**Product**
A tabletop crawler excavator to build from our metal construction system.

**Who and why**
Builders of ten and over want a model that digs after it is built. Most kits at this price only stand on a shelf.

**Must do**
- Lift a 20 g play load through the boom's full swing, at any reach.
- Reach at least 240 mm from the slewing axis to the teeth.
- Swing the boom 39° and the stick 80°.
- Slew round and round without a limit.
- Roll on its tracks when pushed.
- Need no more than 5 N at any arm control, and stay standing while one hand works it.

**Must survive**
- 10 N at the end of any arm control.
- A hand leaning on the middle of the deck with 60 N.
- Being taken apart and rebuilt many times, indoors.

**Limits**
- Tracks within 150 mm long and 160 mm wide overall.
- Mass up to 700 g.
- Toy safety to EN 71-1.

**Must fit our system**
- Hole pitch 12.7 mm.
- 5/32 inch Whitworth bolts, 32 threads an inch.
- 4 mm axles.

**Business**
- 50,000 kits a year.
- Parts cost up to €12 a kit, before packing.
- We are a mid-sized toy maker with a toolroom, a press shop, plastics moulding and a packing line. Regional suppliers cover castings, machined parts, wire goods, rubber, plating, electronics and print.

---

**What the hand and the table ask**

The play load is small: 0.2 N at 270 mm is 53 N mm about the boom's foot. The arm's own weight, about 150 g by estimate, asks more. The hand sets the structure: 60 N on the deck puts 30 N on each track while the deck points ahead, and 10 N on a control has to stop somewhere in thin sheet.

**Everything that is worked rides on the deck**

Gearmotors with a battery box and switches would take a large part of €12, so the arm is worked by hand. Cords over pulleys are cheapest, but a cord to the stick changes length as the boom moves. Two Bowden cables avoid that, because the stick's sheath ends on the boom.

Both levers sit at the rear of the deck, so no cable crosses the slewing joint and the slew has no limit. A cable only pulls, so each joint needs a spring against it. The hand pulls the boom down and the spring lifts it. With the reverse, only the arm's weight would press the teeth into the load.

**Tracks inside 150 mm**

Nine-hole strips give a 101.6 mm wheelbase and 134 mm over the fitted belts. Eleven-hole strips would give 160 mm, which is too long. Each wheel turns on a bolt between two strips, and the tracks measure 143.6 mm across.

Each track frame hangs from one lug of a double angle strip under the base plate. The track's centre is 29.55 mm outside the middle of the lug's sheet. With the deck turned sideways one track takes 49 N, which gives 1,448 N mm. On a lug 12 mm wide and 1.5 mm thick (4.5 mm³) that would be 322 MPa, and the lug would bend. The strip is therefore 36 mm wide, which just fits between the base plate's bends, and two bolts hold each lug through the outer slots of its girder. Across the two holes (10.35 mm³) it sees 140 MPa. The short girders are 1.5 mm thick as well: 49 × 28.05 / 9.6 = 143 MPa across their slots, where 0.8 mm would see 512 MPa. The flat strips stay at 0.8 mm: a nine-hole strip then weighs 8 g, and there are six.

**A slewing ring that is also the pulley**

An acetal pulley is bolted to the base plate. A drawn steel dish under the deck slides on its ring, and a centre bolt with a lock nut holds the dish down. A 2 mm square rubber band runs from this fixed pulley to a small one on the handwheel's axle. At the band's middle the diameters are 38 and 13.6 mm, or 2.8 to 1. The upper works weigh about 4.4 N; with friction of 0.2 at 18.6 mm that is 16 N mm, so about 6 N mm at the handwheel. Gears would need toothed moulds and would not slip when the arm is blocked. The axle's foot sweeps over the tracks with 2.6 mm to spare.

**A boom that springs up**

Six-hole strips, curved strips and nine-hole strips make a boom that is bent by 71°, with 165 mm from foot to stick pivot. The teeth reach about 270 mm. Reusing the six-hole strip in the front part would save no tool, since the tracks need the nine-hole one anyway, and would reach only 235 mm.

The tension spring has 0.68 N/mm. With the boom down it is stretched 22.6 mm and pulls 15.3 N at 16.2 mm from the pivot: 249 N mm. At the upper stop it still gives 5.5 N at 24.3 mm: 134 N mm. A stronger spring would lift more but also load the lever more. The stop is a five-hole strip that takes the landing end on.

**Stick and bucket on one wire**

A third control for the bucket would add another cable. Instead a rod from the boom turns the bucket's crank as the stick swings, through about 98°. An elastic band folds the stick: 6.6 N at 12.2 mm is 80 N mm when folded.

The linkage would reach dead centre 2.6° of stick beyond the folded end. The bucket's fork therefore lands on a nose moulded on the pivot's spacer, and the rod is never the stop.

**Levers and cable ends**

Each lever is a five-hole strip with a moulded grip. The wire's eye sits 25.4 mm from the pivot and the grip's end hole 50.8 mm. With the red lever fully down, the wire passes only 12.8 mm from the pivot, so 10 N becomes 10 × 50.8 / 12.8 = 40 N in the wire. At 7.4 mm from a bracket's corner this bends 1.0 mm sheet to 138 MPa; 0.8 mm would see 219 MPa. The brackets are therefore 1.0 mm. The deck is 1.2 mm, for the hand that leans on it: at 1.0 mm it would see up to 215 MPa at its rear post, and now sees 215 / 1.2² = 149 MPa. Its end flanges stand 8.0 mm from the holes, so that the levers' brackets clear the bend.

The cables are bought finished, with lined sheaths and the eyes crimped on. The boom's cable passes through the cab floor and loops up ahead of the dish. The stick's runs along the left of the deck and arches beside the boom.

**Processes for 50,000 kits**

The sheet parts are DC01 steel, pierced and blanked, bent or, for the dish, drawn in dies; at this volume the tools cost little per piece. They are tumbled for safe edges, except the nine-hole strips, which a tumbler would bend and which are brushed. Sharing saves tools: fourteen straight strips come in four lengths, ten angle brackets are one piece, and the seat and the teeth are one piece.

Wheels, pulleys, grips and spacers are moulded, mostly in ABS. Acetal is kept for the pulley that slides. Tracks and tyre are pressed in rubber. The rod and the band's sleeve are sawn from extrusion, bolts are headed and rolled, and the boom's spring is coiled. Lock nuts, washers, grub screws, bands and cables are bought.

**Building and taking apart**

The undercarriage comes first, and the tracks are stretched on last. The deck is built on its dish, the drive band is laid round the big pulley, and the deck is lowered and locked from below. The boom leans back while its spring goes in slack; then the stop strip is fitted. Stick, bucket and rod follow, then the handwheel, the cables' rear ends, cab and levers. The adjusters set the cables. Everything is bolted or pushed on, so it all comes apart.

**Check against the brief**

- Load of 20 g: missed at full reach, where by estimate the spring raises it through about 25° of the 39.9°. With the bucket curled in it should reach the stop. To be tested. The boom needs a stronger spring, sized once the arm is weighed; its lever has 2.5 N to spare.
- Reach: met, about 270 mm.
- Swings: met, 39.9° and 84.7°, each with the other joint set so that the teeth clear the table.
- Endless slewing: met. No cable crosses the joint, and the axle's foot, 35.2 mm up, passes over tracks 32.6 mm high.
- Rolling: to be tested. The belts are moulded as ovals, so they spring back with an estimated 2 N; belts moulded as round rings would cure that, but their upper runs would bow toward the axle's foot, so the room there has to be tried first.
- Control force: estimated at 2.5 N for the boom with its present spring and up to 4.3 N for the stick; to be tested.
- Standing free: missed. By estimate it tips backward at 2.8 to 4.0 N on a lever's end, depending on the arm. With its present spring the boom lever just stays below; the stick lever with the boom up does not, nor do both together. The other hand must steady the deck. A fixed bar behind the levers must let the same hand squeeze them toward it, so that its pull can't tip the model; a child's reach over the 68 mm that the stick lever's end moves has to be tried.
- 10 N on a lever: to be tested. The brackets see 138 MPa and the deck about 125 MPa, where 1.0 mm would see 180 MPa, near the yield of soft DC01. Each bracket stands on one bolt and may turn; if one does, it needs a wider foot with two bolts.
- 60 N on the deck: to be tested. The deck turned sideways is the worst case for the tracks. Its middle lies 38 mm behind the slewing axis, so one track then takes 49 N. Its lug sees 49 × 29.55 / 10.35 = 140 MPa, the short girders 49 × 28.05 / 9.6 = 143 MPa and the deck up to 215 / 1.2² = 149 MPa at its rear post. That is below the yield to expect of soft DC01, but not by much, so samples must be loaded. EN 10130 lets a design count on only 140 MPa, which these sums reach, so the steel must be ordered with a higher least yield, or these parts made thicker.
- Rebuilding: to be tested. The lock nuts' nylon inserts grip less each time; the number of rebuilds they stand decides how many spares the kit must hold.
- Track size: met, 134 by 143.6 mm.
- Mass: estimated at 605 to 670 g, which leaves 30 g for the bar under 700 g; to be weighed.
- System fit: met for the 12.7 mm pitch, the bolts' Whitworth thread and the 4.0 mm axle. The grub screw in the brass collar on the boom's pivot is a 5/32 inch Whitworth one too, with the collar tapped to match; the common M4 one would not fit the system.
- EN 71-1: to be tested.
- Cost of €12: not costed, so it isn't shown; every piece, with the finished cables, must be priced and added up before release. Hand power and shared stampings serve it.

One more weak spot: if the stick lever is let go at full stroke, the fork may shift a degree or two on its single bolt. It can be set back by hand, but that is no cure: the fork must be keyed to the crank.

The model that follows doesn't have the stronger spring, the bar, the fork's key, round belts or the stronger or thicker sheet yet. Release waits for all five, with the bar tried on a mock-up and the deck, the short girders and the double angle strip loaded.

design.py (build123d, millimetres) builds the pieces and their assembly, and ends with product, the parts list, where each made piece names the folder of its shop programs. Its other words: bodies: what moves as one, the first standing still; joins: how the copies of a body hold; joints: a tree, each at 0 in the pose drawn; stops: copies that meet at the end of a range; loops: pins that close a linkage; couples: gears, screws, belts and cables; rolls: how it runs on the floor; springs: their two ends; cables: drawn only; order: each copy with the way it comes from, and how far; show: about six seconds of the product at work; along: threaded on before the wire is fixed; yearly: how many are made in a year; spec: the ratings, loads, sizes and flows of such a product; tools: tool points with their payload. Part 1 of 2:

FILE: design.py
"""Crawler excavator from a bolt-together metal construction set, worked by two Bowden cables and a handwheel."""

import math
from collections import defaultdict

from build123d import *


# The construction system
P = 12.7  # hole pitch and width of a strip
T = 0.8  # sheet
THICK = 1.0  # the dish and the angle brackets, which take the cables' and the levers' pull
DECK_T, DECK_EDGE = 1.2, 8.0  # a hand leans on the deck; its flanges stand further from the holes, so that the levers' brackets clear the bend
HEAVY = 1.5
HOLE = 4.2
BEND_R = 0.6  # inside; in sheet over 1 mm, so many thicknesses
CORNER_R = 5.0
EDGE = 7.4  # from a hole to the outer face of the flange beside it
SLOT_PLAY = 1.4  # a bolt slides so far each way in a slot
LEG = 13.4  # height of a flange
BRACKET_W = 12.0
LUG_HOLE = 8.2  # double angle strips: from the web's outer face to the lug's hole
LUG_SET = 5.6  # and from the last whole pitch of the web to the lug's outer face
OBTUSE = 45.0
PLAY = 0.15  # end play at a pivot
DRAFT, BORE_DRAFT = 1.0, 0.6
AXLE_D, AXLE_FLAT, AXLE_L = 4.0, 1.6, 70.0  # three flats, so far from the axis, drive the pulleys; it runs on the round lands between them
AXLE_FIT = 0.08  # a side, in the pulleys

# Fasteners: 5/32 inch Whitworth (BSW), 32 turns an inch
THREAD_D, THREAD_PITCH = 3.97, 0.794
HEAD_D, HEAD_H, HEAD_R = 6.35, 3.2, 1.0
SOCKET_AF, SOCKET_DEPTH = 2.5, 1.9
TIP_CHAMFER = 0.4
HOLE_PLAY = 0.1  # a bolt may sit so far off its hole's centre
BOLT_LENGTHS = (5.6, 9.5, 14.7, 19, 23.5, 28.6)
NUT_AF, NUT_H, NUT_R = 6.35, 2.0, 0.5
LOCK_HEX_H, LOCK_H = 2.8, 4.3
WASHER_D, WASHER_BORE, WASHER_T = 9.0, 4.3, 0.8  # ISO 7089 M4
SPACER_D, SPACER_L, SHORT_SPACER_L = 9.5, 6.35, 3.2
COLLAR_BORE, GRUB_D, GRUB_L = 4.1, THREAD_D, 3.0
SOFT_COLLAR_D, SOFT_COLLAR_L, SOFT_COLLAR_BORE = 7.6, 4.5, 3.6

# Undercarriage
WHEELBASE = 8 * P
WHEEL_D, WHEEL_W, WHEEL_HUB_D, WHEEL_RECESS_D, WHEEL_WEB = 27.0, 13.4, 8.4, 19.0, 2.6
GROOVE_W, GROOVE_ROOT_W, GROOVE_DEPTH = 5.0, 3.0, 1.4  # takes the track's rib
TRACK_W, TRACK_T, TRACK_DIP, TRACK_DIP_W = 24.0, 2.8, 1.1, 13.0
TRACK_CENTRES = WHEELBASE - 1.6  # moulded short, so that it grips its wheels
TREAD_COUNT, TREAD_W, TREAD_DEPTH = 31, 0.9, 0.7
TREAD_WAVE = ((0.2, TRACK_W / 2 + 1), (-0.8, 8.0), (-1.0, 3.4), (1.0, 1.7))  # (forward, across) on one half
AXLE_Z = WHEEL_D / 2 + TRACK_T
BASE_Z = 38.1  # top of the base plate
GIRDER_Z = AXLE_Z + EDGE - SLOT_PLAY + 0.2  # where the two girders of a side meet
BASE_LUG_Y, BASE_LUG_W = 2 * P + LUG_SET, 36.0  # as wide as fits between the base plate's bends
GIRDER_HOLE_Y = BASE_LUG_Y + EDGE
INNER_STRIP_Y = GIRDER_HOLE_Y + EDGE
WHEEL_Y = INNER_STRIP_Y + T + SPACER_L + PLAY + WHEEL_W / 2
OUTER_STRIP_Y = WHEEL_Y + WHEEL_W / 2 + PLAY

# Slewing gear
SLEW_PULLEY_D, SLEW_PULLEY_ROOT_D, SLEW_PULLEY_H = 40.0, 36.0, 12.2
SLEW_RIM_H, SLEW_WEB, SLEW_HUB_H = 4.8, 2.2, 9.0
SLEW_RING_D, SLEW_RING_BORE, SLEW_RING_MOUTH = 39.2, 33.4, 35.6  # the mouth clears the washers of the dish's posts
DISH_D, DISH_H, DISH_TOP_D, DISH_STEP, DISH_R = 54.0, 8.2, 43.0, 1.0, 2.0
PULLEY_D, PULLEY_ROOT_D, PULLEY_W, PULLEY_HUB_D, PULLEY_WEB = 16.0, 11.6, 6.35, 6.6, 2.6
BAND_W, BAND_T, BAND_GROOVE_W = 2.0, 2.0, 3.0  # stretched by a third, it carries about three times the slew's friction
HANDWHEEL_D, HANDWHEEL_W, HANDWHEEL_WEB = 25.6, 6.4, 2.6
HANDWHEEL_RECESS_D, HANDWHEEL_FLOOR_D = 23.4, 20.0
BOSS_D, BOSS_RADIUS, BOSS_HOLE, BOSS_H = 6.4, 7.8, 3.6, 5.2
TYRE_D, TYRE_CORD = 33.0, 4.6
TYRE_STRETCH = 0.8  # its groove is so much larger across
BEAD_D, BEAD_W, BEAD_ROOT_W = 21.0, 3.2, 1.2  # a rib inside the tyre sits deep in the groove: it must stretch by a fifth to come off
SLEW_PULLEY_Z = BASE_Z + SHORT_SPACER_L
DISH_Z = SLEW_PULLEY_Z + SLEW_PULLEY_H + THICK  # its top
DECK_Z = DISH_Z + 2 * SPACER_L + DECK_T
BAND_Z = SLEW_PULLEY_Z + SLEW_RIM_H / 2 - DECK_Z  # from the deck

# Upper works, from the deck's top at the slew axis
HANDWHEEL_X, AXLE_TOP_Z = -5 * P, 36.8
REAR_X = -6 * P
HOUSING_Z = 2 * EDGE + SLOT_PLAY  # underside of the housing plate
DECK_GIRDER_Y = 5.1
CAB_Y = -3 * P
CAB_FLANGE_START, CAB_FLANGE_L, CAB_SLOT, CAB_SLOT_PLAY = 18.7, 12.4, 5.7, 1.7
ROOF_Z = T + 2 * (P + LUG_SET)
STAY_ANGLE, STOP_STRIP_ANGLE, COLLAR_ANGLE = -56.0, 56.0, -15.0
STOP_NUT_TURN = 57.0  # to the boom's foot: the nut's face presses the stop strip 6 degrees toward its backing
SEAT_Z, SEAT_TURN = 11.4, -35.0
LEVER_Y, LEVER_Z = 2 * P + EDGE, -DECK_T - EDGE
GRIP_L, GRIP_W, GRIP_R = 35.0, 9.0, 2.5
GRIP_BOSS_D, GRIP_BOSS_H = 7.6, 0.6
ADJUSTER_BARREL_L, ADJUSTER_THREAD_L = 8.0, 13.5  # no thicker than its thread, so that it goes through the holes
ADJUSTER_BORE, SHEATH_SEAT_D, SHEATH_SEAT_L = 1.5, 2.3, 6.0
BELL_D, BELL_L = 2.4, 1.4  # the wire leaves over a rounded mouth, up to 35 degrees off the axis
ADJUSTER_SET = 5.0  # from its barrel to the bracket
REAR_STOP_Z = 6.4  # the adjusters above the deck
SHEATH_D, WIRE_D = 2.2, 0.7  # a PTFE liner (friction 0.07) and a limp 7 x 7 wire
EYE_T, SLEEVE_FROM, SLEEVE_TO, SLEEVE_W, SLEEVE_T = 0.7, 7.0, 17.0, 2.4, 1.6  # the sleeve, and the loop pinched flat, pass a nut's 3.2 bore
EYE_ROOM = SLEEVE_T + 0.1

# Arm
STICK_Y = T / 2 + SPACER_L  # inner face of a stick strip
BOOM_Y = STICK_Y + T + PLAY  # inner face of a boom strip
CURVE_R, CURVE_HALF = 34.5, 46.0  # the curved strip's line of holes
CURVE_STEP = 2 * math.degrees(math.asin(P / 2 / CURVE_R))  # one pitch, as an angle
CURVE_SLOT, CURVE_SLOT_PLAY = 23.0, 1.2
CURVE_RELIEF, CURVE_RELIEF_HALF = 0.8, 35.0  # the inner edge steps back between the ends
GUSSET_R = 4.0
FORK_W, FORK_T, FORK_R, FORK_HOLE_X = P, 2.8, 4.5, 11.0
BUCKET_Y = FORK_W / 2 - BOOM_Y
BUCKET_ANGLE = -55.0  # floor to the crank's short leg
TOOTH_BEND, TOOTH_L, TOOTH_SLOT = 6.6, 13.0, 6.4
ROD_D, ROD_L, ROD_CENTRES = 4.0, 6 * P, 91.5
JAW_FROM, JAW_L, JAW_H, JAW_ANGLE, JAW_GRIP = 7.5, 11.5, 3.2, 100.0, 0.15
WINDOW_W, WINDOW_WEB = 3.0, 1.6  # the web behind the rod
ROD_Y = -(BOOM_Y + T + SPACER_L + PLAY)  # the connectors' inner face
SPRING_D, SPRING_WIRE, SPRING_COILS = 6.0, 0.9, 74
# The spring gives 250 N mm with the boom down. It takes the full bucket to the stop, and 20 g at full reach to 20 degrees; 2.5 N on the lever lowers the boom.
SPRING_FREE = 77.5  # 0.68 N/mm, wound without initial tension
SPRING_TOP_Y, BOOM_EYE_Y = -0.9, -4.9  # on the cross bolt at the bend; the spring runs straight to it
ELASTIC_T, ELASTIC_W, ELASTIC_Y = 1.2, 4.0, 4.4  # 6.6 N, or 80 N mm, with the stick folded: the raised bucket stays level with 20 g
BAND_SLEEVE_D, BAND_SLEEVE_L = 6.2, 13.7  # keeps the elastic band off its bolt's thread
NOSE_AT, NOSE_ANGLE, NOSE_R = 8.5, -62.0, 2.0  # the stop spacer's nose, from the bucket's pivot
STOP_ARM_T, STOP_ARM_W, PEG_D, PEG_L = 3.2, 8.0, 4.1, 1.6

SLEW, BOOM_RISE, STICK_FOLD, RED_LEVER, GREEN_LEVER, HANDWHEEL_TURN = 13.0, 61.0, -92.5, 148.0, 87.0, 45.0

X, Y, Z = Vector(1, 0, 0), Vector(0, 1, 0), Vector(0, 0, 1)
ROUND_END = 0.01  # a full round end leaves so much straight


def polar(radius, angle):
    return radius * math.cos(math.radians(angle)), radius * math.sin(math.radians(angle))


def way(angle):
    """The direction so many degrees above straight ahead, in a side view."""
    return Vector(polar(1, angle)[0], 0, polar(1, angle)[1])


# Flat stampings


def strip(holes):
    """A perforated strip; the first hole is the origin."""
    with BuildPart() as part:
        with BuildSketch():
            with Locations(((holes - 1) * P / 2, 0)):
                SlotCenterToCenter((holes - 1) * P, P)
                with GridLocations(P, P, holes, 1):
                    Circle(HOLE / 2, mode=Mode.SUBTRACT)
        extrude(amount=T)
    return part.part


def make_strip_9():
    return strip(9)


def make_strip_7():
    return strip(7)


def make_strip_6():
    return strip(6)


def make_strip_5():
    return strip(5)


def make_curved_strip():
    """Its middle hole is the origin, and it curves toward -y."""
    with BuildPart() as part:
        with BuildSketch():
            with BuildLine(mode=Mode.PRIVATE):
                line = CenterArc((0, -CURVE_R), CURVE_R, 90 - CURVE_HALF, 2 * CURVE_HALF)
            SlotArc(line, P)
            with BuildLine(mode=Mode.PRIVATE):
                relief = CenterArc((0, -CURVE_R), CURVE_R - P + CURVE_RELIEF, 90 - CURVE_RELIEF_HALF + CURVE_STEP / 3, 2 * (CURVE_RELIEF_HALF - CURVE_STEP / 3))
            SlotArc(relief, P, mode=Mode.SUBTRACT)
            with Locations((0, -CURVE_R)):
                with PolarLocations(CURVE_R, 3, 90 - CURVE_HALF, 2 * CURVE_HALF, endpoint=True):
                    Circle(HOLE / 2, mode=Mode.SUBTRACT)
                with PolarLocations(CURVE_R, 2, 90 - CURVE_SLOT, 2 * CURVE_SLOT, endpoint=True):
                    SlotCenterToCenter(2 * CURVE_SLOT_PLAY, HOLE, rotation=90, mode=Mode.SUBTRACT)
        extrude(amount=T)
    return part.part


def corner_bracket(angle):
    """One pitch along x from the corner hole, and two pitches at the angle to it."""
    with BuildPart() as part:
        with BuildSketch() as outline:
            SlotCenterPoint((P / 2, 0), (P, 0), P)
            SlotCenterPoint(polar(P, angle), polar(2 * P, angle), P)
            throat = polar(P / 2 / math.sin(math.radians(angle / 2)), angle / 2)
            fillet(outline.vertices().sort_by_distance((*throat, 0))[0], GUSSET_R)
            with Locations((0, 0), (P, 0), polar(P, angle), polar(2 * P, angle)):
                Circle(HOLE / 2, mode=Mode.SUBTRACT)
        extrude(amount=T)
    return part.part


def make_crank():
    return corner_bracket(90)


def make_obtuse_bracket():
    return corner_bracket(180 - OBTUSE)


def make_square_plate():
    with BuildPart() as part:
        with BuildSketch():
            RectangleRounded(3 * P, 3 * P, CORNER_R)
            with GridLocations(P, P, 3, 3):
                Circle(HOLE / 2, mode=Mode.SUBTRACT)
        extrude(amount=T)
    return part.part


def make_square_nut():
    with BuildPart() as part:
        with BuildSketch():
            RectangleRounded(NUT_AF, NUT_AF, NUT_R)
            Circle(THREAD_D / 2, mode=Mode.SUBTRACT)
        extrude(amount=NUT_H)
    return part.part


# Bent stampings: the bends run along x, the flat face lies on z = 0, and the flanges rise from it

BEND_OUT = BEND_R + T


def inside_radius(t):
    return BEND_R * max(t, 1)


def leaf(width, length, corner, count, hole_at, slot=0.0, step=P):
    """The flat of a flange, from its bend at y = 0: round outer corners, and a row of holes or slots."""
    with BuildSketch() as sketch:
        Rectangle(width, length, align=(Align.CENTER, Align.MIN))
        fillet(sketch.vertices().group_by(Axis.Y)[-1], min(corner, width / 2 - ROUND_END))
        with Locations((0, hole_at)), GridLocations(step, P, count, 1):
            if slot:
                SlotCenterToCenter(2 * slot, HOLE, rotation=90, mode=Mode.SUBTRACT)
            else:
                Circle(HOLE / 2, mode=Mode.SUBTRACT)
    return sketch.sketch


def flange(flat, start, angle=90.0, t=T):
    """A bend that begins at y = start, and the flange beyond it."""
    hinge = Axis((0, start, inside_radius(t) + t), X)
    with BuildPart() as part:
        with BuildSketch(Plane.XZ.offset(-start)):
            for root in flat.edges().filter_by(Axis.X).group_by(Axis.Y)[0]:
                with Locations((root.center().X, t / 2)):
                    Rectangle(root.length, t)
        revolve(axis=hinge, revolution_arc=angle)
        extrude((Pos(0, start) * flat).rotate(hinge, angle), amount=t, dir=Z.rotate(Axis.X, angle))
    return part.part


def channel(columns, rows, width, half, flat, angle=90.0, t=T):
    """A perforated web, flat to y = +-half, with a flange on both sides."""
    with BuildPart() as part:
        with BuildSketch():
            Rectangle(width, 2 * half)
            with GridLocations(P, P, columns, rows):
                Circle(HOLE / 2, mode=Mode.SUBTRACT)
        extrude(amount=t)
        with PolarLocations(0, 2):
            add(flange(flat, half, angle, t))
    return part.part


def flanged_plate(columns, rows, corner, slot=0.0, t=T, edge=EDGE):
    bend = inside_radius(t) + t
    flat = leaf(columns * P, LEG - bend, corner, columns, EDGE - bend, slot)
    return channel(columns, rows, columns * P, (rows - 1) * P / 2 + edge - bend, flat, t=t)


def double_angle_strip(pitches, t=T, width=BRACKET_W, corner=BRACKET_W / 2, lug_holes=1):
    """Three holes in the middle of its web; two holes in a lug lie two pitches apart."""
    bend = inside_radius(t) + t
    flat = leaf(width, LUG_HOLE + BRACKET_W / 2 - bend, corner, lug_holes, LUG_HOLE - bend, step=2 * P)
    return channel(1, 3, width, pitches * P / 2 + LUG_SET - bend, flat, t=t)


def angle_section(count, width, corner, t=T):
    """The outer corner is the x axis; the leg with round holes runs along +y, the slotted one along +z."""
    bend = inside_radius(t) + t
    with BuildPart() as part:
        extrude(Pos(0, bend) * leaf(width, LEG - bend, corner, count, EDGE - bend), amount=t, dir=Z)
        add(flange(leaf(width, LEG - bend, corner, count, EDGE - bend, SLOT_PLAY), -bend, t=t), rotation=(0, 0, 180))
    return part.part


def make_base_plate():
    return flanged_plate(5, 3, T)


def make_deck_plate():
    return flanged_plate(5, 7, CORNER_R, SLOT_PLAY, DECK_T, DECK_EDGE)


def make_bucket_plate():
    return flanged_plate(3, 3, CORNER_R)


def make_cab_floor():
    return channel(3, 3, 3 * P, CAB_FLANGE_START, leaf(3 * P, CAB_FLANGE_L, CORNER_R, 3, CAB_SLOT, CAB_SLOT_PLAY), OBTUSE)


def make_bridge():
    return channel(2, 1, 2 * P, BOOM_Y - BEND_OUT, leaf(2 * P, LEG - BEND_OUT, CORNER_R, 2, EDGE - BEND_OUT))


def make_long_double_angle():
    return double_angle_strip(4, HEAVY, BASE_LUG_W, CORNER_R, 2)


def make_short_double_angle():
    return double_angle_strip(2)


def make_girder_3():
    return angle_section(3, 3 * P, CORNER_R, HEAVY)


def make_girder_5():
    return angle_section(5, 5 * P, CORNER_R)


def make_angle_bracket():
    return angle_section(1, BRACKET_W, BRACKET_W / 2, THICK)


def make_obtuse_angle():
    """A tooth of the bucket, and the driver's seat; its round hole is the origin."""
    with BuildPart() as part:
        foot = leaf(BRACKET_W, TOOTH_BEND + BRACKET_W / 2, BRACKET_W / 2, 1, TOOTH_BEND)
        extrude(Location((0, TOOTH_BEND), 180) * foot, amount=T, dir=Z)
        add(flange(leaf(BRACKET_W, TOOTH_L, BRACKET_W / 2, 1, TOOTH_SLOT, SLOT_PLAY), TOOTH_BEND, OBTUSE))
    return part.part


# The jaws lean in and pinch the rod, which lies on the flat between them.
JAW_START = (ROD_D / 2 - JAW_GRIP - BEND_R + (ROD_D / 2 - BEND_R) * -math.cos(math.radians(JAW_ANGLE))) / math.sin(math.radians(JAW_ANGLE))


def make_rod_connector():
    """An eye and two jaws; a window across each bend lets its jaw spring."""
    middle = JAW_FROM + JAW_L / 2
    with BuildSketch() as jaw:
        with Locations((middle, 0)):
            Rectangle(JAW_L, JAW_H, align=(Align.CENTER, Align.MIN))
            fillet(jaw.vertices().group_by(Axis.Y)[-1], T / 2)
            Circle(WINDOW_W / 2, mode=Mode.SUBTRACT)
    with BuildPart() as part:
        with BuildSketch():
            Circle(P / 2)
            Rectangle(JAW_FROM + JAW_L, 2 * JAW_START, align=(Align.MIN, Align.CENTER))
            Circle(HOLE / 2, mode=Mode.SUBTRACT)
            with Locations((middle, 0)), GridLocations(P, P + WINDOW_WEB, 1, 2):
                RectangleRounded(WINDOW_W, P, T / 2, mode=Mode.SUBTRACT)
        extrude(amount=T)
        add(flange(jaw.sketch, JAW_START, JAW_ANGLE))
        mirror(about=Plane.XZ)
    return part.part


def dish_face(inset):
    """The drawn dish's section up to its outer face (inset 0) or its inner face (inset THICK)."""
    slope = math.radians(30)
    top = DISH_TOP_D / 2 - inset * math.tan(slope / 2)
    with BuildSketch(Plane.XZ) as section:
        Polygon((0, inset), (top, inset), (top + DISH_STEP / math.tan(slope), DISH_STEP + inset), (DISH_D / 2 - inset, DISH_STEP + inset),
                (DISH_D / 2 - inset, DISH_H), (0, DISH_H), align=None)
        corners = section.vertices().filter_by(lambda v: v.X > 0 and v.Y < DISH_H).sort_by(Axis.X)
        fillet(corners[0], DISH_R + THICK - inset)
        fillet(corners[1], DISH_R + inset)
        fillet(corners[2], DISH_R + THICK - inset)
    return section.sketch


def make_dish():
    """Drawn mouth up; it is fitted mouth down."""
    with BuildPart() as part:
        revolve(dish_face(0), Axis.Z)
        revolve(dish_face(THICK), Axis.Z, mode=Mode.SUBTRACT)
        Hole(HOLE / 2)
        with PolarLocations(P, 4):
            Hole(HOLE / 2)
    return part.part


# Headed, turned and drawn pieces


def bolt(length):
    """The face under the head is z = 0, and the shank points down."""
    with BuildPart() as part:
        Cylinder(HEAD_D / 2, HEAD_H, align=(Align.CENTER, Align.CENTER, Align.MIN))
        fillet(part.edges().sort_by(Axis.Z)[-1], HEAD_R)
        Cylinder(THREAD_D / 2, length, align=(Align.CENTER, Align.CENTER, Align.MAX))
        chamfer(part.edges().sort_by(Axis.Z)[0], TIP_CHAMFER)
        with BuildSketch(Plane.XY.offset(HEAD_H)):
            RegularPolygon(SOCKET_AF / 2, 6, major_radius=False)
        extrude(amount=-SOCKET_DEPTH, mode=Mode.SUBTRACT)
    return part.part


def make_bolt_5():
    return bolt(BOLT_LENGTHS[0])


def make_bolt_9():
    return bolt(BOLT_LENGTHS[1])


def make_bolt_14():
    return bolt(BOLT_LENGTHS[2])


def make_bolt_19():
    return bolt(BOLT_LENGTHS[3])


def make_bolt_23():
    return bolt(BOLT_LENGTHS[4])


def make_bolt_28():
    return bolt(BOLT_LENGTHS[5])


CHAMFER = 0.3


def make_brass_collar():
    with BuildPart() as part:
        Cylinder(SPACER_D / 2, SPACER_L)
        chamfer(part.edges().filter_by(GeomType.CIRCLE), CHAMFER)
        Hole(COLLAR_BORE / 2)
        with BuildSketch(Plane.YZ):
            Circle(GRUB_D / 2)
        extrude(amount=SPACER_D / 2, both=True, mode=Mode.SUBTRACT)
    return part.part


BELL_R = (BELL_L**2 + ((BELL_D - ADJUSTER_BORE) / 2) ** 2) / (BELL_D - ADJUSTER_BORE)  # runs into the bore without an edge


def make_adjuster():
    """The knurled barrel lies below z = 0 and takes the sheath; the wire leaves through the threaded end."""
    with BuildPart() as part:
        with BuildSketch(Plane.XY.offset(-ADJUSTER_BARREL_L)):
            Circle(THREAD_D / 2)
        extrude(amount=ADJUSTER_BARREL_L + ADJUSTER_THREAD_L)
        ends = part.edges().filter_by(GeomType.CIRCLE).sort_by(Axis.Z)
        chamfer([ends[0], ends[-1]], TIP_CHAMFER)
        with Locations(Plane.YX.offset(ADJUSTER_BARREL_L)):
            CounterBoreHole(ADJUSTER_BORE / 2, SHEATH_SEAT_D / 2, SHEATH_SEAT_L)
        with BuildSketch(Plane.XZ):
            with BuildLine():
                throat, lip = (ADJUSTER_BORE / 2, ADJUSTER_THREAD_L - BELL_L), (BELL_D / 2, ADJUSTER_THREAD_L)
                TangentArc(throat, lip, tangent=(0, 1))
                Polyline(lip, (0, lip[1]), (0, throat[1]), throat)
            make_face()
        revolve(axis=Axis.Z, mode=Mode.SUBTRACT)
    return part.part


def three_flats(fit=0.0):
    with BuildSketch() as section:
        Circle(AXLE_D / 2 + fit)
        RegularPolygon(AXLE_FLAT + fit, 3, major_radius=False, mode=Mode.INTERSECT)
    return section.sketch


def make_axle():
    with BuildPart() as part:
        extrude(three_flats(), amount=AXLE_L)
    return part.part


def make_link_rod():
    with BuildPart() as part:
        Cylinder(ROD_D / 2, ROD_L, align=(Align.CENTER, Align.CENTER, Align.MIN))
    return part.part


def make_band_sleeve():
    with BuildPart() as part:
        Cylinder(BAND_SLEEVE_D / 2, BAND_SLEEVE_L)
        Hole(HOLE / 2)
    return part.part


# Mouldings

BORE_SLOPE = math.tan(math.radians(BORE_DRAFT))
BLEND = 0.6  # where a web meets a hub or a rim


def turned(*half_section, mirrored=False):
    """A section of (radius, z) or (radius, z, blend) to revolve about z; mirrored adds its image below z = 0."""
    corners = [*half_section, *((r, -z, *blend) for r, z, *blend in half_section[::-1] if z and mirrored)]
    with BuildSketch(Plane.XZ) as section:
        Polygon(*(corner[:2] for corner in corners), align=None)
        for r, z, blend in (corner for corner in corners if len(corner) == 3):
            fillet(section.vertices().sort_by_distance((r, z, 0))[0], blend)
    return section.sketch


def sleeve(diameter, length, bore):
    with BuildPart() as part:
        with BuildSketch():
            Circle(diameter / 2)
        extrude(amount=length, taper=DRAFT)
        Hole(bore / 2)
    return part.part


def make_spacer():
    return sleeve(SPACER_D, SPACER_L, HOLE)


def make_short_spacer():
    return sleeve(SPACER_D, SHORT_SPACER_L, HOLE)


def make_stop_spacer():
    """Lies between the stick's strips on the bucket's pivot. Its peg keys it in the left strip, and the bucket's fork lands on its nose,
    which runs from strip to strip, so that the cheek beside the crank takes the blow."""
    with BuildPart() as part:
        add(sleeve(SPACER_D, 2 * STICK_Y, HOLE))
        with BuildSketch():
            SlotCenterPoint(polar(NOSE_AT / 2, NOSE_ANGLE), polar(NOSE_AT, NOSE_ANGLE), 2 * NOSE_R)
        extrude(amount=2 * STICK_Y, taper=BORE_DRAFT)
        with BuildSketch():
            SlotCenterPoint((-P / 2, 0), (-P, 0), STOP_ARM_W)
        extrude(amount=STOP_ARM_T, taper=DRAFT)
        with BuildSketch():
            with Locations((-P, 0)):
                Circle(PEG_D / 2)
        extrude(amount=-PEG_L, taper=DRAFT)
        with BuildSketch(Plane.XY.offset(2 * STICK_Y)):
            Circle(HOLE / 2)
        extrude(amount=-2 * STICK_Y, taper=-BORE_DRAFT, mode=Mode.SUBTRACT)
    return part.part


def make_soft_collar():
    with BuildPart() as part:
        Cylinder(SOFT_COLLAR_D / 2, SOFT_COLLAR_L, align=(Align.CENTER, Align.CENTER, Align.MIN))
        fillet(part.edges().sort_by(Axis.Z)[-1], 0.6)
        Hole(SOFT_COLLAR_BORE / 2)
    return part.part


def make_track_wheel():
    half, rim, hub, recess = WHEEL_W / 2, WHEEL_D / 2, WHEEL_HUB_D / 2, WHEEL_RECESS_D / 2
    with BuildPart() as part:
        revolve(turned((HOLE / 2, 0), (HOLE / 2 + half * BORE_SLOPE, half), (hub - 0.2, half), (hub, WHEEL_WEB / 2, BLEND), (recess - 0.4, WHEEL_WEB / 2, BLEND),
                       (recess, half - 0.8), (recess + 0.8, half), (rim, half), (rim, GROOVE_W / 2), (rim - GROOVE_DEPTH, GROOVE_ROOT_W / 2), mirrored=True), Axis.Z)
    return part.part


def make_slew_pulley():
    """Bolted to the base: the band runs in its groove, and the dish slides on its ring."""
    rim, root, ring, bore, hub, middle = SLEW_PULLEY_D / 2, SLEW_PULLEY_ROOT_D / 2, SLEW_RING_D / 2, SLEW_RING_BORE / 2, WHEEL_HUB_D / 2, SLEW_RIM_H / 2
    with BuildPart() as part:
        revolve(turned((HOLE / 2, 0), (rim, 0), (rim, middle - BAND_GROOVE_W / 2), (root, middle - BAND_W / 2), (root, middle + BAND_W / 2),
                       (rim, middle + BAND_GROOVE_W / 2), (rim, SLEW_RIM_H), (ring, SLEW_RIM_H), (ring - 0.2, SLEW_PULLEY_H), (SLEW_RING_MOUTH / 2, SLEW_PULLEY_H),
                       (bore, SLEW_WEB, BLEND), (hub, SLEW_WEB, BLEND), (hub - 0.2, SLEW_HUB_H), (HOLE / 2 + SLEW_HUB_H * BORE_SLOPE, SLEW_HUB_H)), Axis.Z)
        with PolarLocations(P, 8):
            Hole(HOLE / 2)
    return part.part


def make_small_pulley():
    half, rim, hub = PULLEY_W / 2, PULLEY_D / 2, PULLEY_HUB_D / 2
    with BuildPart() as part:
        revolve(turned((0, half), (hub, half), (hub + 0.1, PULLEY_WEB / 2, BLEND), (hub + 1.2, PULLEY_WEB / 2, BLEND), (rim - 1.4, half),
                       (rim, half), (rim, half - 1.2), (PULLEY_ROOT_D / 2, BAND_W / 2), mirrored=True), Axis.Z)
        extrude(three_flats(AXLE_FIT), amount=PULLEY_W, both=True, mode=Mode.SUBTRACT)
    return part.part


def tyre_section(stretch=0.0):
    """A round cord with a rib on its inner side."""
    middle, root = (TYRE_D + stretch - TYRE_CORD) / 2, (BEAD_D + stretch) / 2
    with BuildSketch(Plane.XZ) as section:
        with Locations((middle, 0)):
            Circle(TYRE_CORD / 2)
        flank = middle - TYRE_CORD / 4
        Polygon((root, -BEAD_ROOT_W / 2), (flank, -BEAD_W / 2), (flank, BEAD_W / 2), (root, BEAD_ROOT_W / 2), align=None)
    return section.sketch


def make_handwheel():
    half, hub = HANDWHEEL_W / 2, WHEEL_HUB_D / 2
    with BuildPart() as part:
        revolve(turned((0, half), (hub - 0.1, half), (hub, HANDWHEEL_WEB / 2), (HANDWHEEL_FLOOR_D / 2, HANDWHEEL_WEB / 2, BLEND),
                       (HANDWHEEL_RECESS_D / 2, half), (HANDWHEEL_D / 2, half), mirrored=True), Axis.Z)
        with BuildSketch():
            with PolarLocations(BOSS_RADIUS, 3):
                Circle(BOSS_D / 2)
        extrude(amount=BOSS_H / 2, both=True, taper=DRAFT)
        revolve(tyre_section(TYRE_STRETCH), Axis.Z, mode=Mode.SUBTRACT)
        with PolarLocations(BOSS_RADIUS, 3):
            Hole(BOSS_HOLE / 2)
        extrude(three_flats(AXLE_FIT), amount=HANDWHEEL_W, both=True, mode=Mode.SUBTRACT)
    return part.part


def make_tyre():
    with BuildPart() as part:
        revolve(tyre_section(), Axis.Z)
    return part.part


def make_grip():
    with BuildPart() as part:
        with BuildSketch(Plane.XY.offset(GRIP_BOSS_H)):
            RectangleRounded(GRIP_L, GRIP_W, GRIP_R)
        extrude(amount=SPACER_L - 2 * GRIP_BOSS_H, taper=DRAFT)
        with BuildSketch(Plane.XY.offset(SPACER_L / 2)):
            with GridLocations(P, P, 3, 1):
                Circle(GRIP_BOSS_D / 2)
        extrude(amount=SPACER_L / 2, both=True, taper=DRAFT)
        with BuildSketch(Plane.XY.offset(SPACER_L)):
            with GridLocations(P / 2, P, 5, 1):
                Circle(HOLE / 2)
        extrude(amount=-SPACER_L, taper=-BORE_DRAFT, mode=Mode.SUBTRACT)
    return part.part


def make_bucket_fork():
    """Two forks back to back: cheeks with holes along z for the crank, tabs with holes along y for the bucket."""
    web_front, gap = FORK_R + FORK_T, FORK_W - 2 * FORK_T
    with BuildPart() as part:
        with BuildSketch():
            SlotCenterPoint((0, P / 2), (0, P), 2 * FORK_R)
        extrude(amount=FORK_W / 2, both=True, taper=BORE_DRAFT)
        with BuildSketch(Plane.XZ):
            lean = math.degrees(math.acos(FORK_R / math.hypot(FORK_HOLE_X - FORK_R, FORK_W / 2)))
            x, z = polar(FORK_R, math.degrees(math.atan2(FORK_W / 2, FORK_R - FORK_HOLE_X)) - lean)
            Polygon((FORK_R - 1, -FORK_W / 2), (FORK_R, -FORK_W / 2), (FORK_HOLE_X + x, -z), (FORK_HOLE_X + x, z), (FORK_R, FORK_W / 2), (FORK_R - 1, FORK_W / 2), align=None)
            with Locations((FORK_HOLE_X, 0)):
                Circle(FORK_R)
                Circle(HOLE / 2, mode=Mode.SUBTRACT)
        extrude(amount=-FORK_W)
        with BuildSketch():
            with Locations((web_front, P / 2)):
                Rectangle(P, gap, align=(Align.MIN, Align.CENTER))
        extrude(amount=FORK_W / 2, both=True, taper=-BORE_DRAFT, mode=Mode.SUBTRACT)
        with Locations((FORK_R, P / 2)):
            Box(P, 3 * P, gap, align=(Align.MAX, Align.CENTER, Align.CENTER), mode=Mode.SUBTRACT)
        with Locations((0, 0), (0, P)):
            Hole(HOLE / 2)
    return part.part


def track_loop(depth=0.0):
    """The belt as it lies on its wheels, their axes along z; depth lowers its outer face."""
    inner, outer, rib = WHEEL_D / 2, WHEEL_D / 2 + TRACK_T - depth, GROOVE_DEPTH - 0.2
    section = turned((outer - TRACK_DIP, TRACK_DIP_W / 8), (outer, TRACK_DIP_W / 2), (outer, TRACK_W / 2), (inner, TRACK_W / 2),
                     (inner, GROOVE_W / 2 - 0.3), (inner - rib, GROOVE_ROOT_W / 2 - 0.2), mirrored=True).rotate(Axis.Z, -90)
    with BuildPart() as half:
        revolve(Pos(TRACK_CENTRES / 2, 0) * section, Axis((TRACK_CENTRES / 2, 0, 0), Z), 180)
        extrude(Pos(TRACK_CENTRES / 2, 0) * section, amount=TRACK_CENTRES, dir=-X)
        add(half.part, rotation=(0, 0, 180))
    return half.part


def make_track():
    with BuildSketch(Plane.XZ.offset(-TRACK_T)) as wave:
        line = [*TREAD_WAVE, *((x, -y) for x, y in TREAD_WAVE[::-1])]
        Polygon(*((x - TREAD_W / 2, y) for x, y in line), *((x + TREAD_W / 2, y) for x, y in line[::-1]), align=None)
    path = SlotCenterToCenter(TRACK_CENTRES, 2 * AXLE_Z).wire()
    stations = [Plane(path @ (k / TREAD_COUNT), x_dir=-(path % (k / TREAD_COUNT)), z_dir=Z) for k in range(TREAD_COUNT)]
    with BuildPart() as grooves:
        extrude([face for station in stations for face in (station * wave.sketch).faces()], amount=TRACK_T + TRACK_DIP + TREAD_DEPTH + 0.3)
        add(track_loop(TREAD_DEPTH), mode=Mode.SUBTRACT)
    with BuildPart() as part:
        add(track_loop())
        add(grooves.part, mode=Mode.SUBTRACT)
    return part.part


# Bought pieces, and the spring


def make_lock_nut():
    with BuildPart() as part:
        with BuildSketch():
            RegularPolygon(NUT_AF / 2, 6, major_radius=False)
        extrude(amount=LOCK_HEX_H)
        Cylinder(NUT_AF / 2 - 0.1, LOCK_H, align=(Align.CENTER, Align.CENTER, Align.MIN))
        fillet(part.edges().sort_by(Axis.Z)[-1], 0.7)
        Hole(THREAD_D / 2)
    return part.part


def make_washer():
    with BuildPart() as part:
        Cylinder(WASHER_D / 2, WASHER_T, align=(Align.CENTER, Align.CENTER, Align.MIN))
        Hole(WASHER_BORE / 2)
    return part.part


def make_grub_screw():
    with BuildPart() as part:
        Cylinder(GRUB_D / 2, GRUB_L, align=(Align.CENTER, Align.CENTER, Align.MAX))
        chamfer(part.edges().sort_by(Axis.Z)[0], 0.45)
        with BuildSketch():
            RegularPolygon(1, 6, major_radius=False)
        extrude(amount=-1.2, mode=Mode.SUBTRACT)
    return part.part


def make_cable_eye():
    """The wire's end: a loop round the origin, closed by a crimped sleeve on +x."""
    with BuildPart() as part:
        for radius, tip, mode in ((HOLE / 2 + WIRE_D, SLEEVE_FROM + 1.5, Mode.ADD), (HOLE / 2, SLEEVE_FROM - 0.5, Mode.SUBTRACT)):
            lean = math.degrees(math.acos(radius / tip))
            with BuildSketch():
                Circle(radius)
                Polygon((0, 0), polar(radius, -lean), (tip, 0), polar(radius, lean), align=None)
            extrude(amount=EYE_T / 2, both=True, mode=mode)
        with BuildSketch(Plane.YZ.offset(SLEEVE_FROM)):
            SlotOverall(SLEEVE_W, SLEEVE_T)
        extrude(amount=SLEEVE_TO - SLEEVE_FROM)
    return part.part


def taut_loop(near, far, span, thickness):
    """A band round two radii, the first at the origin and the second at x = span."""
    lean = math.degrees(math.acos((near - far) / span))
    with BuildSketch() as ring:
        for grow, mode in ((thickness, Mode.ADD), (0, Mode.SUBTRACT)):
            a, b = polar(near + grow, lean), polar(far + grow, lean)
            with BuildLine():
                Line(a, (span + b[0], b[1]))
                ThreePointArc((span + b[0], b[1]), (span + far + grow, 0), (span + b[0], -b[1]))
                Line((span + b[0], -b[1]), (a[0], -a[1]))
                ThreePointArc((a[0], -a[1]), (-near - grow, 0), a)
            make_face(mode=mode)
    return ring.sketch


def make_drive_band():
    with BuildPart() as part:
        extrude(taut_loop(SLEW_PULLEY_ROOT_D / 2, PULLEY_ROOT_D / 2, -HANDWHEEL_X, BAND_T), amount=BAND_W / 2, both=True)
    return part.part


def make_elastic_band():
    with BuildPart() as part:
        extrude(taut_loop(BAND_SLEEVE_D / 2, SPACER_D / 2, (ELASTIC_TO - ELASTIC_FROM).length, ELASTIC_T), amount=ELASTIC_W / 2, both=True)
    return part.part


def make_boom_spring():
    loop = (SPRING_D - SPRING_WIRE) / 2
    with BuildPart() as part:
        with Locations((0, 0, SPRING_FITTED / 2)):
            Cylinder(SPRING_D / 2, SPRING_FITTED - 4 * loop + SPRING_WIRE)
            Cylinder(SPRING_D / 2 - SPRING_WIRE, SPRING_FITTED - 4 * loop - SPRING_WIRE, mode=Mode.SUBTRACT)
        with BuildSketch(Plane.XZ):
            with Locations((0, loop), (0, SPRING_FITTED - loop)):
                Circle(SPRING_D / 2)
                Circle(SPRING_D / 2 - SPRING_WIRE, mode=Mode.SUBTRACT)
            Rectangle(SPRING_D, SPRING_FITTED, align=(Align.CENTER, Align.MIN), mode=Mode.INTERSECT)
        extrude(amount=SPRING_WIRE / 2, both=True)
    return part.part


# The links' frames: x along the link, y to the left, z up or outward


def tilted(x, z, angle):
    return Location((x, 0, z), (0, -angle, 0))


def point(frame, x=0.0, y=0.0, z=0.0):
    return (frame * Pos(x, y, z)).position


def heading(frame, direction):
    return point(frame, *direction) - frame.position


def crank_angle(fold):
    """The crank's short leg to the stick, as the rod sets it when the stick is folded so far."""
    to_anchor = Vector(-3 * P, 0) - Vector(*polar(6 * P, fold))
    opening = math.acos((to_anchor.length**2 + (2 * P) ** 2 - ROD_CENTRES**2) / (2 * to_anchor.length * 2 * P))
    return (math.degrees(math.atan2(to_anchor.Y, to_anchor.X) - opening) - fold + 90) % 360 - 180


def arm(rise, fold):
    """The frames of the boom's foot, bend and jib, and of the stick, the crank and the rod."""
    foot = DECK * tilted(0, EDGE, rise)
    bend = foot * tilted(4 * P, 0, CURVE_STEP / 2) * tilted(0, -CURVE_R, -CURVE_HALF) * tilted(0, CURVE_R, 0)
    jib = bend * tilted(0, -CURVE_R, CURVE_STEP - CURVE_HALF) * tilted(0, CURVE_R, -CURVE_STEP / 2)
    stick = jib * tilted(8 * P, 0, fold)
    crank = stick * tilted(6 * P, 0, crank_angle(fold))
    pin = point(jib.inverse() * crank, z=2 * P)
    return foot, bend, jib, stick, crank, jib * tilted(5 * P, 0, math.degrees(math.atan2(pin.Z, pin.X - 5 * P)))


GROUND = Location()
DECK = Location((0, 0, DECK_Z), (0, 0, SLEW))
FOOT, BEND, JIB, STICK, CRANK, ROD = arm(BOOM_RISE, STICK_FOLD)
TAIL = STICK * tilted(0, 0, 180 - OBTUSE)
BUCKET = CRANK * tilted(P, 0, BUCKET_ANGLE) * Pos(0, BUCKET_Y, 0)
LEVERS = {-1: DECK * tilted(REAR_X, LEVER_Z, RED_LEVER), 1: DECK * tilted(REAR_X, LEVER_Z, GREEN_LEVER)}
HANDWHEEL = DECK * Location((HANDWHEEL_X, 0, 0), (0, 0, HANDWHEEL_TURN))
ACROSS = heading(DECK, -Y)  # a positive turn about it lifts what points ahead
SPRING_FROM, SPRING_TO = point(DECK, -2 * P, 0, EDGE), point(BEND, y=SPRING_TOP_Y)
SPRING_FITTED = round((SPRING_TO - SPRING_FROM).length + THREAD_D + SPRING_WIRE, 2)
ELASTIC_FROM, ELASTIC_TO = point(JIB, 3 * P, ELASTIC_Y), point(STICK, P, ELASTIC_Y)

# Building it: each call places a copy, gives it to a body and writes its step of the order

places, bodies, order = defaultdict(list), defaultdict(list), []
FAR = 60


class Build:
    """Places copies for one body, in one frame, and adds their steps to one list."""

    def __init__(self, body, frame, steps):
        self.body, self.frame, self.steps = body, frame, steps

    def step(self, name, come):
        """come: the way it comes from, several moves outward from its place, or a word for a band that is stretched on."""
        if isinstance(come, str):
            self.steps.append({"put": [name], "in_place": come})
        elif isinstance(come, list):
            self.steps.append({"put": [name], "path": [heading(self.frame, move) for move in come]})
        else:
            self.steps.append({"put": [name], "from": heading(self.frame, come), "travel": FAR})

    def put(self, piece, origin, x_dir, z_dir, come):
        places[piece].append(self.frame * Plane(origin, x_dir, z_dir).location)
        name = f"{piece}-{len(places[piece])}"
        bodies[self.body].append(name)
        self.step(name, come)
        return name

    def group(self, name, steps, come):
        self.steps.append({"group": name, "steps": steps})
        self.step("@" + name, come)

    def round(self, piece, origin, z_dir, come=None):
        """A piece that stands along z_dir, and comes from there."""
        return self.put(piece, origin, X if abs(z_dir.X) < 0.5 else Y, z_dir, come or z_dir)

    def flat(self, piece, x, y, z, angle, come):
        """A flat piece in the side view, between y and y + T."""
        return self.put(piece, (x, y + T, z), way(angle), -Y, come)

    def angle(self, piece, corner, round_leg, slotted_leg, come):
        return self.put(piece, corner, round_leg.cross(slotted_leg), slotted_leg, come)

    def bolt(self, length, seat, head_way):
        return self.round(f"Bolt {length} mm", seat, head_way)

    def fix(self, seat, head_way, grip=2 * T, length=5.6, nut="Square nut", held=None):
        """A bolt with its head on seat, and its nut beyond grip. held: the way the nut comes where it is held first and the bolt is run into it."""
        far_side = Vector(seat) - head_way * grip
        if held:
            nut = self.round(nut, far_side, -head_way, held)
            return self.bolt(length, seat, head_way), nut
        return self.bolt(length, seat, head_way), self.round(nut, far_side, -head_way, [-head_way * (length - grip + 0.5)])

    def washer(self, face, side, come=None):
        """A washer on that side of face. Gives its far face."""
        self.round("Washer", face, side, come)
        return Vector(face) + side * WASHER_T

    def pivot(self, seat, head_way, grip, length, held=None):
        return self.fix(seat, head_way, grip, length, "Lock nut", held)

    def adjuster(self, face, wire_way, held=None):
        """One end of a finished cable. Its eye, pinched flat, goes ahead through the first nut, the bracket and the second nut. face is the side
        of the barrel. held: the way the second nut comes where the adjuster is run into it; else the adjuster comes in high in the bracket's slot.
        Gives the ends of its sheath and its wire."""
        face, run = Vector(face), ADJUSTER_THREAD_L - ADJUSTER_SET + 0.5
        barrel, aside = face - wire_way * ADJUSTER_SET, Build(self.body, self.frame, [])
        if held:
            self.round("Square nut", face + wire_way * THICK, wire_way, held)
        name = aside.round("Adjuster", barrel, wire_way)
        aside.round("Square nut", face - wire_way * NUT_H, wire_way)
        self.group(name.replace("-", " with nut "), aside.steps, [-wire_way * run] if held else [Z * SLOT_PLAY, -wire_way * run])
        if not held:
            self.round("Square nut", face + wire_way * THICK, wire_way, [wire_way * run])
        return [point(self.frame, *end) for end in (barrel - wire_way * ADJUSTER_BARREL_L, barrel + wire_way * ADJUSTER_THREAD_L)]


def eye(body, frame, x, y, toward, steps):
    """The eye that came through the adjuster's bracket, opened again for the bolt at (x, y) of frame. Gives both ends of its sleeve."""
    aim = point(frame.inverse(), *toward) - Vector(x, y, 0)
    aim = Vector(aim.X, 0, aim.Z).normalized()
    Build(body, frame, steps).put("Cable eye", (x, y, 0), aim, Y, "threaded")
    return [point(frame, *(Vector(x, y, 0) + aim * reach)) for reach in (SLEEVE_FROM, SLEEVE_TO)]


SIDES = {-1: "right", 1: "left"}
ENDS = {1: "front", -1: "rear"}

# Undercarriage
base = Build("undercarriage", GROUND, order)
base.put("Base plate", (0, 0, BASE_Z), Y, -Z, Z)
base.round("Long double angle", (0, 0, BASE_Z - T), -Z)
for s in SIDES:
    base.round("Short spacer", (0, s * P, BASE_Z), Z)
base.round("Slew pulley", (0, 0, SLEW_PULLEY_Z), Z)
for s in SIDES:
    base.fix((0, s * P, SLEW_PULLEY_Z + SLEW_WEB), Z, SLEW_WEB + SHORT_SPACER_L + T + HEAVY, 14.7)
wheels, tracks = {}, {}
for s, side in SIDES.items():
    out = Y * s
    base.angle("Short girder", (0, s * BASE_LUG_Y, GIRDER_Z), out, Z, out)
    for e in ENDS:
        base.fix((e * P, s * (BASE_LUG_Y + HEAVY), BASE_Z - T - LUG_HOLE), out, 2 * HEAVY)
    base.angle("Short girder", (0, s * INNER_STRIP_Y, GIRDER_Z), -out, -Z, -Z)
    base.fix((0, s * GIRDER_HOLE_Y, GIRDER_Z + HEAVY), Z, 2 * HEAVY)
    base.put("Nine-hole strip", (-WHEELBASE / 2, s * INNER_STRIP_Y, AXLE_Z), X, out, out)
    for e in ENDS:
        base.fix((e * P, s * (INNER_STRIP_Y + T), AXLE_Z), out, T + HEAVY)
    outer = Build("undercarriage", GROUND, [])  # the wheels and spacers are threaded onto their bolts aside
    outer.put("Nine-hole strip", (-WHEELBASE / 2, s * OUTER_STRIP_Y, AXLE_Z), X, out, out)
    for e, end in ENDS.items():
        outer.bolt(28.6, (e * WHEELBASE / 2, s * (OUTER_STRIP_Y + T), AXLE_Z), out)
        wheels[s, e] = Build(f"{side} {end} wheel", GROUND, outer.steps).round("Track wheel", (e * WHEELBASE / 2, s * WHEEL_Y, AXLE_Z), out, -out)
        outer.round("Spacer", (e * WHEELBASE / 2, s * (INNER_STRIP_Y + T), AXLE_Z), out, -out)
    base.group(f"{side} wheels", outer.steps, out)
    for e in ENDS:
        base.round("Lock nut", (e * WHEELBASE / 2, s * INNER_STRIP_Y, AXLE_Z), -out, [-out * 8])
for s in SIDES:
    tracks[s] = base.put("Track", (0, s * WHEEL_Y, AXLE_Z), X, Y, "wound")

# Deck, with the dish under it and the boom's girders on it
deck = Build("upper works", DECK, deck_steps := [])
DISH_TOP = DISH_Z - DECK_Z
deck.round("Dish", (0, 0, DISH_TOP), -Z)
deck.bolt(28.6, (0, 0, DISH_TOP), Z)  # the slew pin; a washer keeps a nut off the thread's run-out wherever it clamps a single sheet
deck.round("Square nut", deck.washer((0, 0, DISH_TOP - THICK), -Z), -Z)
POSTS = {(0, -P): T, (0, P): T, (-P, 0): 0}  # three posts, and what lies on the deck at each; their heads are in the dish, clear of the boom's pivot
for x, y in POSTS:
    deck.bolt(19, deck.washer((x, y, DISH_TOP - THICK), -Z), -Z)
    for k in range(2):
        deck.round("Spacer", (x, y, DISH_TOP + k * SPACER_L), Z)
deck.put("Deck plate", (-3 * P, 0, 0), Y, -Z, Z)
for s, middle, rear_bolt in ((-1, -2 * P, -4 * P), (1, 0, -2 * P)):
    deck.angle("Long girder", (middle, s * DECK_GIRDER_Y, 0), Z, Y * s, Z)
    deck.fix((rear_bolt, s * P, T), Z, T + DECK_T)
for (x, y), z in POSTS.items():
    deck.round("Square nut", (x, y, z), Z)

# Rear housing, and the levers' brackets under it
for s in SIDES:
    deck.angle("Angle bracket", (REAR_X, s * (P + LUG_SET), 0), Z, Y * s, Z)
    deck.bolt(5.6, (REAR_X, s * 2 * P, THICK), Z)
    deck.angle("Angle bracket", (REAR_X, s * LEVER_Y, -DECK_T), -Z, -Y * s, -Z)
    deck.round("Square nut", (REAR_X, s * 2 * P, -DECK_T - THICK), -Z, [-Z * 4])
housing = Build("upper works", DECK, housing_steps := [])
housing.put("Short double angle", (REAR_X - LUG_HOLE, 0, EDGE), Z, X, Z)
housing.angle("Angle bracket", (REAR_X - EDGE, 0, HOUSING_Z), X, -Z, X)
housing.fix((REAR_X - EDGE + THICK, 0, EDGE), X, THICK + T)
housing.round("Housing plate", (HANDWHEEL_X, 0, HOUSING_Z), Z)
housing.fix((REAR_X, 0, HOUSING_Z + T), Z, T + THICK, held=X)
deck.group("rear housing", housing_steps, Z)
for s in SIDES:
    deck.fix((REAR_X, s * (P + LUG_SET + THICK), EDGE), Y * s, THICK + T, held=X)

# The cables' stops on the deck
STOP_X = {-1: -4 * P, 1: -3 * P}

for s, x in STOP_X.items():
    deck.angle("Angle bracket", (x + EDGE, s * 2 * P, 0), -X, Z, Z)
    deck.fix((x, s * 2 * P, THICK), Z, THICK + DECK_T)
upper = Build("upper works", DECK, order)
upper.put("Drive band", (0, 0, BAND_Z), -X, Z, "wound")  # endless: it is laid round the big pulley before the deck goes on
base.group("deck", deck_steps, Z)
deck = upper
deck.round("Lock nut", (0, 0, BASE_Z - T - HEAVY - PLAY - DECK_Z), -Z, [-Z * 11])  # holds the upper works down

# Boom
boom_steps = []
jib, bend, foot = (Build("boom", frame, boom_steps) for frame in (JIB, BEND, FOOT))
jib.round("Bridge", (2.5 * P, 0, EDGE), -Z)
jib.angle("Angle bracket", (3 * P + EDGE, 0, EDGE), -X, Z, Z)
jib.fix(jib.washer((3 * P, 0, EDGE + THICK), Z), Z, WASHER_T + THICK + T)  # the washer lifts the bolt's tip off the band's sleeve
jib_stop = jib.adjuster((3 * P + EDGE - THICK, 0, 2 * EDGE), X)
for s in SIDES:
    out, y = Y * s, s * (BOOM_Y + T / 2) - T / 2
    jib.flat("Nine-hole strip", 0, y, 0, 0, out)
    jib.fix((2 * P, s * (BOOM_Y + T), 0), out, held=-Z)
    bend.flat("Curved strip", 0, y + s * T, 0, 0, out)
    for k in (0, 1):
        jib.fix((k * P, s * (BOOM_Y + 2 * T), 0), out)
    foot.flat("Six-hole strip", 0, y, 0, 0, -X)
    foot.fix((5 * P, s * (BOOM_Y + 2 * T), 0), out)
foot.fix((4 * P, BOOM_Y + 2 * T, 0), Y)
foot.bolt(5.6, (4 * P, -BOOM_Y - 2 * T, 0), -Y)
stop_seat = foot.washer(foot.washer((4 * P, -BOOM_Y, 0), Y, [Y * 4.5]), Y, [Y * 4.5])
stop_nut = foot.put("Square nut", stop_seat, way(STOP_NUT_TURN), Y, [Y * 4.5])  # on two washers, it lands on the stop strip's end
deck.group("boom", jib.steps, heading(DECK.inverse() * FOOT, X))
for s in SIDES:
    for k in range(2):
        deck.round("Washer", (0, s * (DECK_GIRDER_Y + T + k * WASHER_T), EDGE), Y * s, way(10))
COLLAR = Vector(0, SPACER_L / 2 - DECK_GIRDER_Y + PLAY, EDGE)
deck.put("Brass collar", COLLAR, way(COLLAR_ANGLE), Y, way(10))
deck.pivot((0, BOOM_Y + T + PLAY, EDGE), Y, 2 * (BOOM_Y + T + PLAY), 23.5)
deck.put("Grub screw", COLLAR + way(COLLAR_ANGLE) * (THREAD_D / 2 + GRUB_L), Y, way(COLLAR_ANGLE), way(COLLAR_ANGLE))
FRONT_STOP_Z = 2 * EDGE - SLOT_PLAY
deck.angle("Angle bracket", (2 * P, DECK_GIRDER_Y, FRONT_STOP_Z), -Y, -Z, X)
deck.fix((2 * P, DECK_GIRDER_Y - THICK, EDGE), -Y, THICK + T)
front_stop = deck.adjuster((2 * P, DECK_GIRDER_Y - EDGE, FRONT_STOP_Z - THICK), Z, X)

# The spring hangs between a cross bolt in the girders and one through the bend, which also carries the wire's eye and the red spacer.
# The stop strip isn't in yet, so the boom leans back until the spring is slack.
spring_way = (SPRING_TO - SPRING_FROM).normalized()
spring_back = ACROSS.cross(spring_way)
deck.round("Square nut", (-2 * P, DECK_GIRDER_Y, EDGE), -Y, way(110))
deck.put("Square nut", (-2 * P, -DECK_GIRDER_Y, EDGE), way(STOP_STRIP_ANGLE + 45), Y, way(110))  # its corner backs the stop strip
Build("boom", GROUND, order).put("Boom spring", SPRING_FROM - spring_way * (THREAD_D + SPRING_WIRE) / 2, spring_back, spring_way, spring_back)
deck.bolt(19, deck.washer((-2 * P, DECK_GIRDER_Y + T, EDGE), Y, Z), Y)
deck.round("Square nut", (-2 * P, -DECK_GIRDER_Y - T, EDGE), -Y, [-Y * 7])  # locks the backing nut
bend = Build("boom", BEND, order)
boom_eye = eye("boom eye", BEND, 0, BOOM_EYE_Y, front_stop[1], order)
bend.round("Red spacer", (0, BOOM_Y + T, 0), -Y, Z)
bend.pivot((0, -BOOM_Y - 2 * T, 0), -Y, 2 * (BOOM_Y + 2 * T), 23.5)
# The boom's stop: a strut inside the right girder, loaded end on, and pressed against its backing
STOP_FOOT = Vector(-3 * P, -DECK_GIRDER_Y, EDGE) + way(STOP_STRIP_ANGLE + 90) * HOLE_PLAY
stop_strip = deck.flat("Five-hole strip", *STOP_FOOT, STOP_STRIP_ANGLE, way(85))
deck.fix((-3 * P, -DECK_GIRDER_Y - T, EDGE), -Y, held=way(85))

# Stick, with its tail
stick_steps = []
stick, tail = (Build("stick", frame, stick_steps) for frame in (STICK, TAIL))
stick.flat("Stick tail", 0, -T / 2, 0, 0, Y)
for s in SIDES:
    for k in (0, 1):
        stick.round("Spacer", (k * P, s * T / 2, 0), Y * s)
stick.flat("Seven-hole strip", 0, -STICK_Y - T, 0, 0, -Y)
Build("boom", GROUND, stick_steps).put("Elastic band", ELASTIC_FROM, (ELASTIC_TO - ELASTIC_FROM).normalized(), ACROSS, -ACROSS)
Build("boom", JIB, stick_steps).round("Band sleeve", (3 * P, 0, 0), Y)
stop_spacer = stick.put("Stop spacer", (6 * P, STICK_Y, 0), X, -Y, Y)
stick.flat("Seven-hole strip", 0, STICK_Y, 0, 0, Y)
stick.fix((P, -STICK_Y - T, 0), -Y, 2 * (STICK_Y + T), 19)
tail.round("Green spacer", (2 * P, T / 2, 0), Y)
tail_eye = eye("stick eye", TAIL, 2 * P, -T / 2 - EYE_ROOM / 2, jib_stop[1], stick.steps)
tail.pivot((2 * P, -T / 2 - EYE_ROOM, 0), -Y, EYE_ROOM + T + SPACER_L, 14.7)
jib = Build("boom", JIB, order)
jib.group("stick", stick.steps, -Z)
jib.pivot((8 * P, -BOOM_Y - T, 0), -Y, 2 * (BOOM_Y + T), 23.5)
jib.pivot((3 * P, -BOOM_Y - T, 0), -Y, 2 * (BOOM_Y + T), 23.5)  # the sleeve is drawn back under the bridge; this bolt shuts the band in

# Bucket, on its fork and crank
bucket_steps = []
bucket, crank = (Build("bucket", frame, bucket_steps) for frame in (BUCKET, CRANK))
FLOOR_Z = FORK_W + T  # the bucket's outer face
bucket.put("Bucket plate", (FORK_HOLE_X + P, 0, FLOOR_Z), X, -Z, Z)
for s in SIDES:
    bucket.put("Tooth", (FORK_HOLE_X + 2 * P, s * P, FLOOR_Z + T), Y, -Z, Z)
    bucket.fix((FORK_HOLE_X + 2 * P, s * P, FLOOR_Z + T), Z)
fork = bucket.put("Bucket fork", (0, 0, 0), X, -Y, -Z)
bucket.fix((FORK_HOLE_X, 0, FLOOR_Z), Z, T + FORK_T, 9.5, held=X)
crank.flat("Crank", 0, -BOOM_Y - T, 0, 0, [-Y * 2, -X * FAR])
bucket.fix((0, -FORK_W / 2 - T, 0), -Y, T + FORK_T, 9.5, held=-X)
stick = Build("stick", STICK, order)
stick.group("bucket", bucket.steps, X)
stick.pivot((6 * P, -BOOM_Y - T - PLAY, 0), -Y, BOOM_Y + STICK_Y + 2 * T + PLAY, 23.5)

# Link rod
rod = Build("link rod", ROD, [])
rod.put("Link rod", ((ROD_CENTRES - ROD_L) / 2, ROD_Y - T - ROD_D / 2, 0), Y, X, X)
for x, along in ((0, X), (ROD_CENTRES, -X)):
    rod.put("Rod connector", (x, ROD_Y, 0), along, -Y, -along)
rod_pins = ((jib, 5 * P, 0), (Build("bucket", CRANK, order), 0, 2 * P))
for link, x, z in rod_pins:
    link.round("Spacer", (x, -BOOM_Y - T, z), -Y)
jib.group("link rod", rod.steps, -Y)
for link, x, z in rod_pins:
    link.pivot((x, ROD_Y - T - PLAY, z), -Y, T + PLAY - ROD_Y - BOOM_Y, 14.7)

# Handwheel, its axle and the band to the fixed pulley
handwheel = Build("handwheel", HANDWHEEL, order)
HANDWHEEL_Z = HOUSING_Z + T + PLAY + PULLEY_W + HANDWHEEL_W / 2
knob = Build("handwheel", HANDWHEEL, [])
knob.round("Axle", (0, 0, AXLE_TOP_Z - AXLE_L), Z)
knob.round("Soft collar", (0, 0, HANDWHEEL_Z + HANDWHEEL_W / 2), Z)
knob.round("Handwheel", (0, 0, HANDWHEEL_Z), Z, -Z)
knob.round("Tyre", (0, 0, HANDWHEEL_Z), Z)  # stretched over the rim
knob.round("Small pulley", (0, 0, HANDWHEEL_Z - (HANDWHEEL_W + PULLEY_W) / 2), Z, -Z)
handwheel.group("handwheel", knob.steps, [Z * (AXLE_L + 10)])
handwheel.round("Soft collar", (0, 0, -DECK_T - PLAY), -Z, [-Z * 33])
handwheel.round("Soft collar", (0, 0, BAND_Z + PULLEY_W / 2), Z, [-Z * 17])
drive_pulley = handwheel.round("Small pulley", (0, 0, BAND_Z), Z, [-Z * 13])
handwheel.round("Soft collar", (0, 0, BAND_Z - PULLEY_W / 2), -Z, [-Z * 7])

# The cables' rear ends. The boom's is first threaded through the cab floor's slots, and the cab slides along its sheath into place.
rear_stops = {s: deck.adjuster((x + EDGE, s * 2 * P, REAR_STOP_Z), -X, Z) for s, x in STOP_X.items()}

# Cab
cab = Build("upper works", DECK, [])
POST_Y, POST_TOP = CAB_Y - P - LUG_HOLE, ROOF_Z - LUG_SET
cab.put("Cab floor", (0, CAB_Y, 0), Y, Z, Z)
cab.put("Short double angle", (-P, POST_Y, POST_TOP - P), X, Y, Z)
cab.round("Bolt 5.6 mm", (-P, CAB_Y - P, 2 * T), Z, [Z * 8, Y * FAR])
cab.round("Square nut", (-P, CAB_Y - P, 0), -Z)
cab.put("Cab gusset", (-P, POST_Y - T, POST_TOP - P), Z, Y, -Y)
cab.fix((-P, POST_Y - T, POST_TOP), -Y)
deck.group("cab", cab.steps, -Y)
deck.fix((-P, CAB_Y + P, T), Z, T + DECK_T)
SEAT_ACROSS = Vector(*polar(1, 90 + SEAT_TURN))
deck.put("Square nut", (0, CAB_Y, T), SEAT_ACROSS, Z, Z)
column = Build("upper works", DECK, [])
column.put("Seat", (0, CAB_Y, SEAT_Z), SEAT_ACROSS, Z, Z)
column.bolt(14.7, (0, CAB_Y, SEAT_Z + T), Z)
column.round("Square nut", column.washer((0, CAB_Y, SEAT_Z), -Z), -Z)
deck.group("seat", column.steps, Z)
deck.round("Square nut", (0, CAB_Y, 0), -Z, [-Z * 4])
roof = Build("upper works", DECK, [])
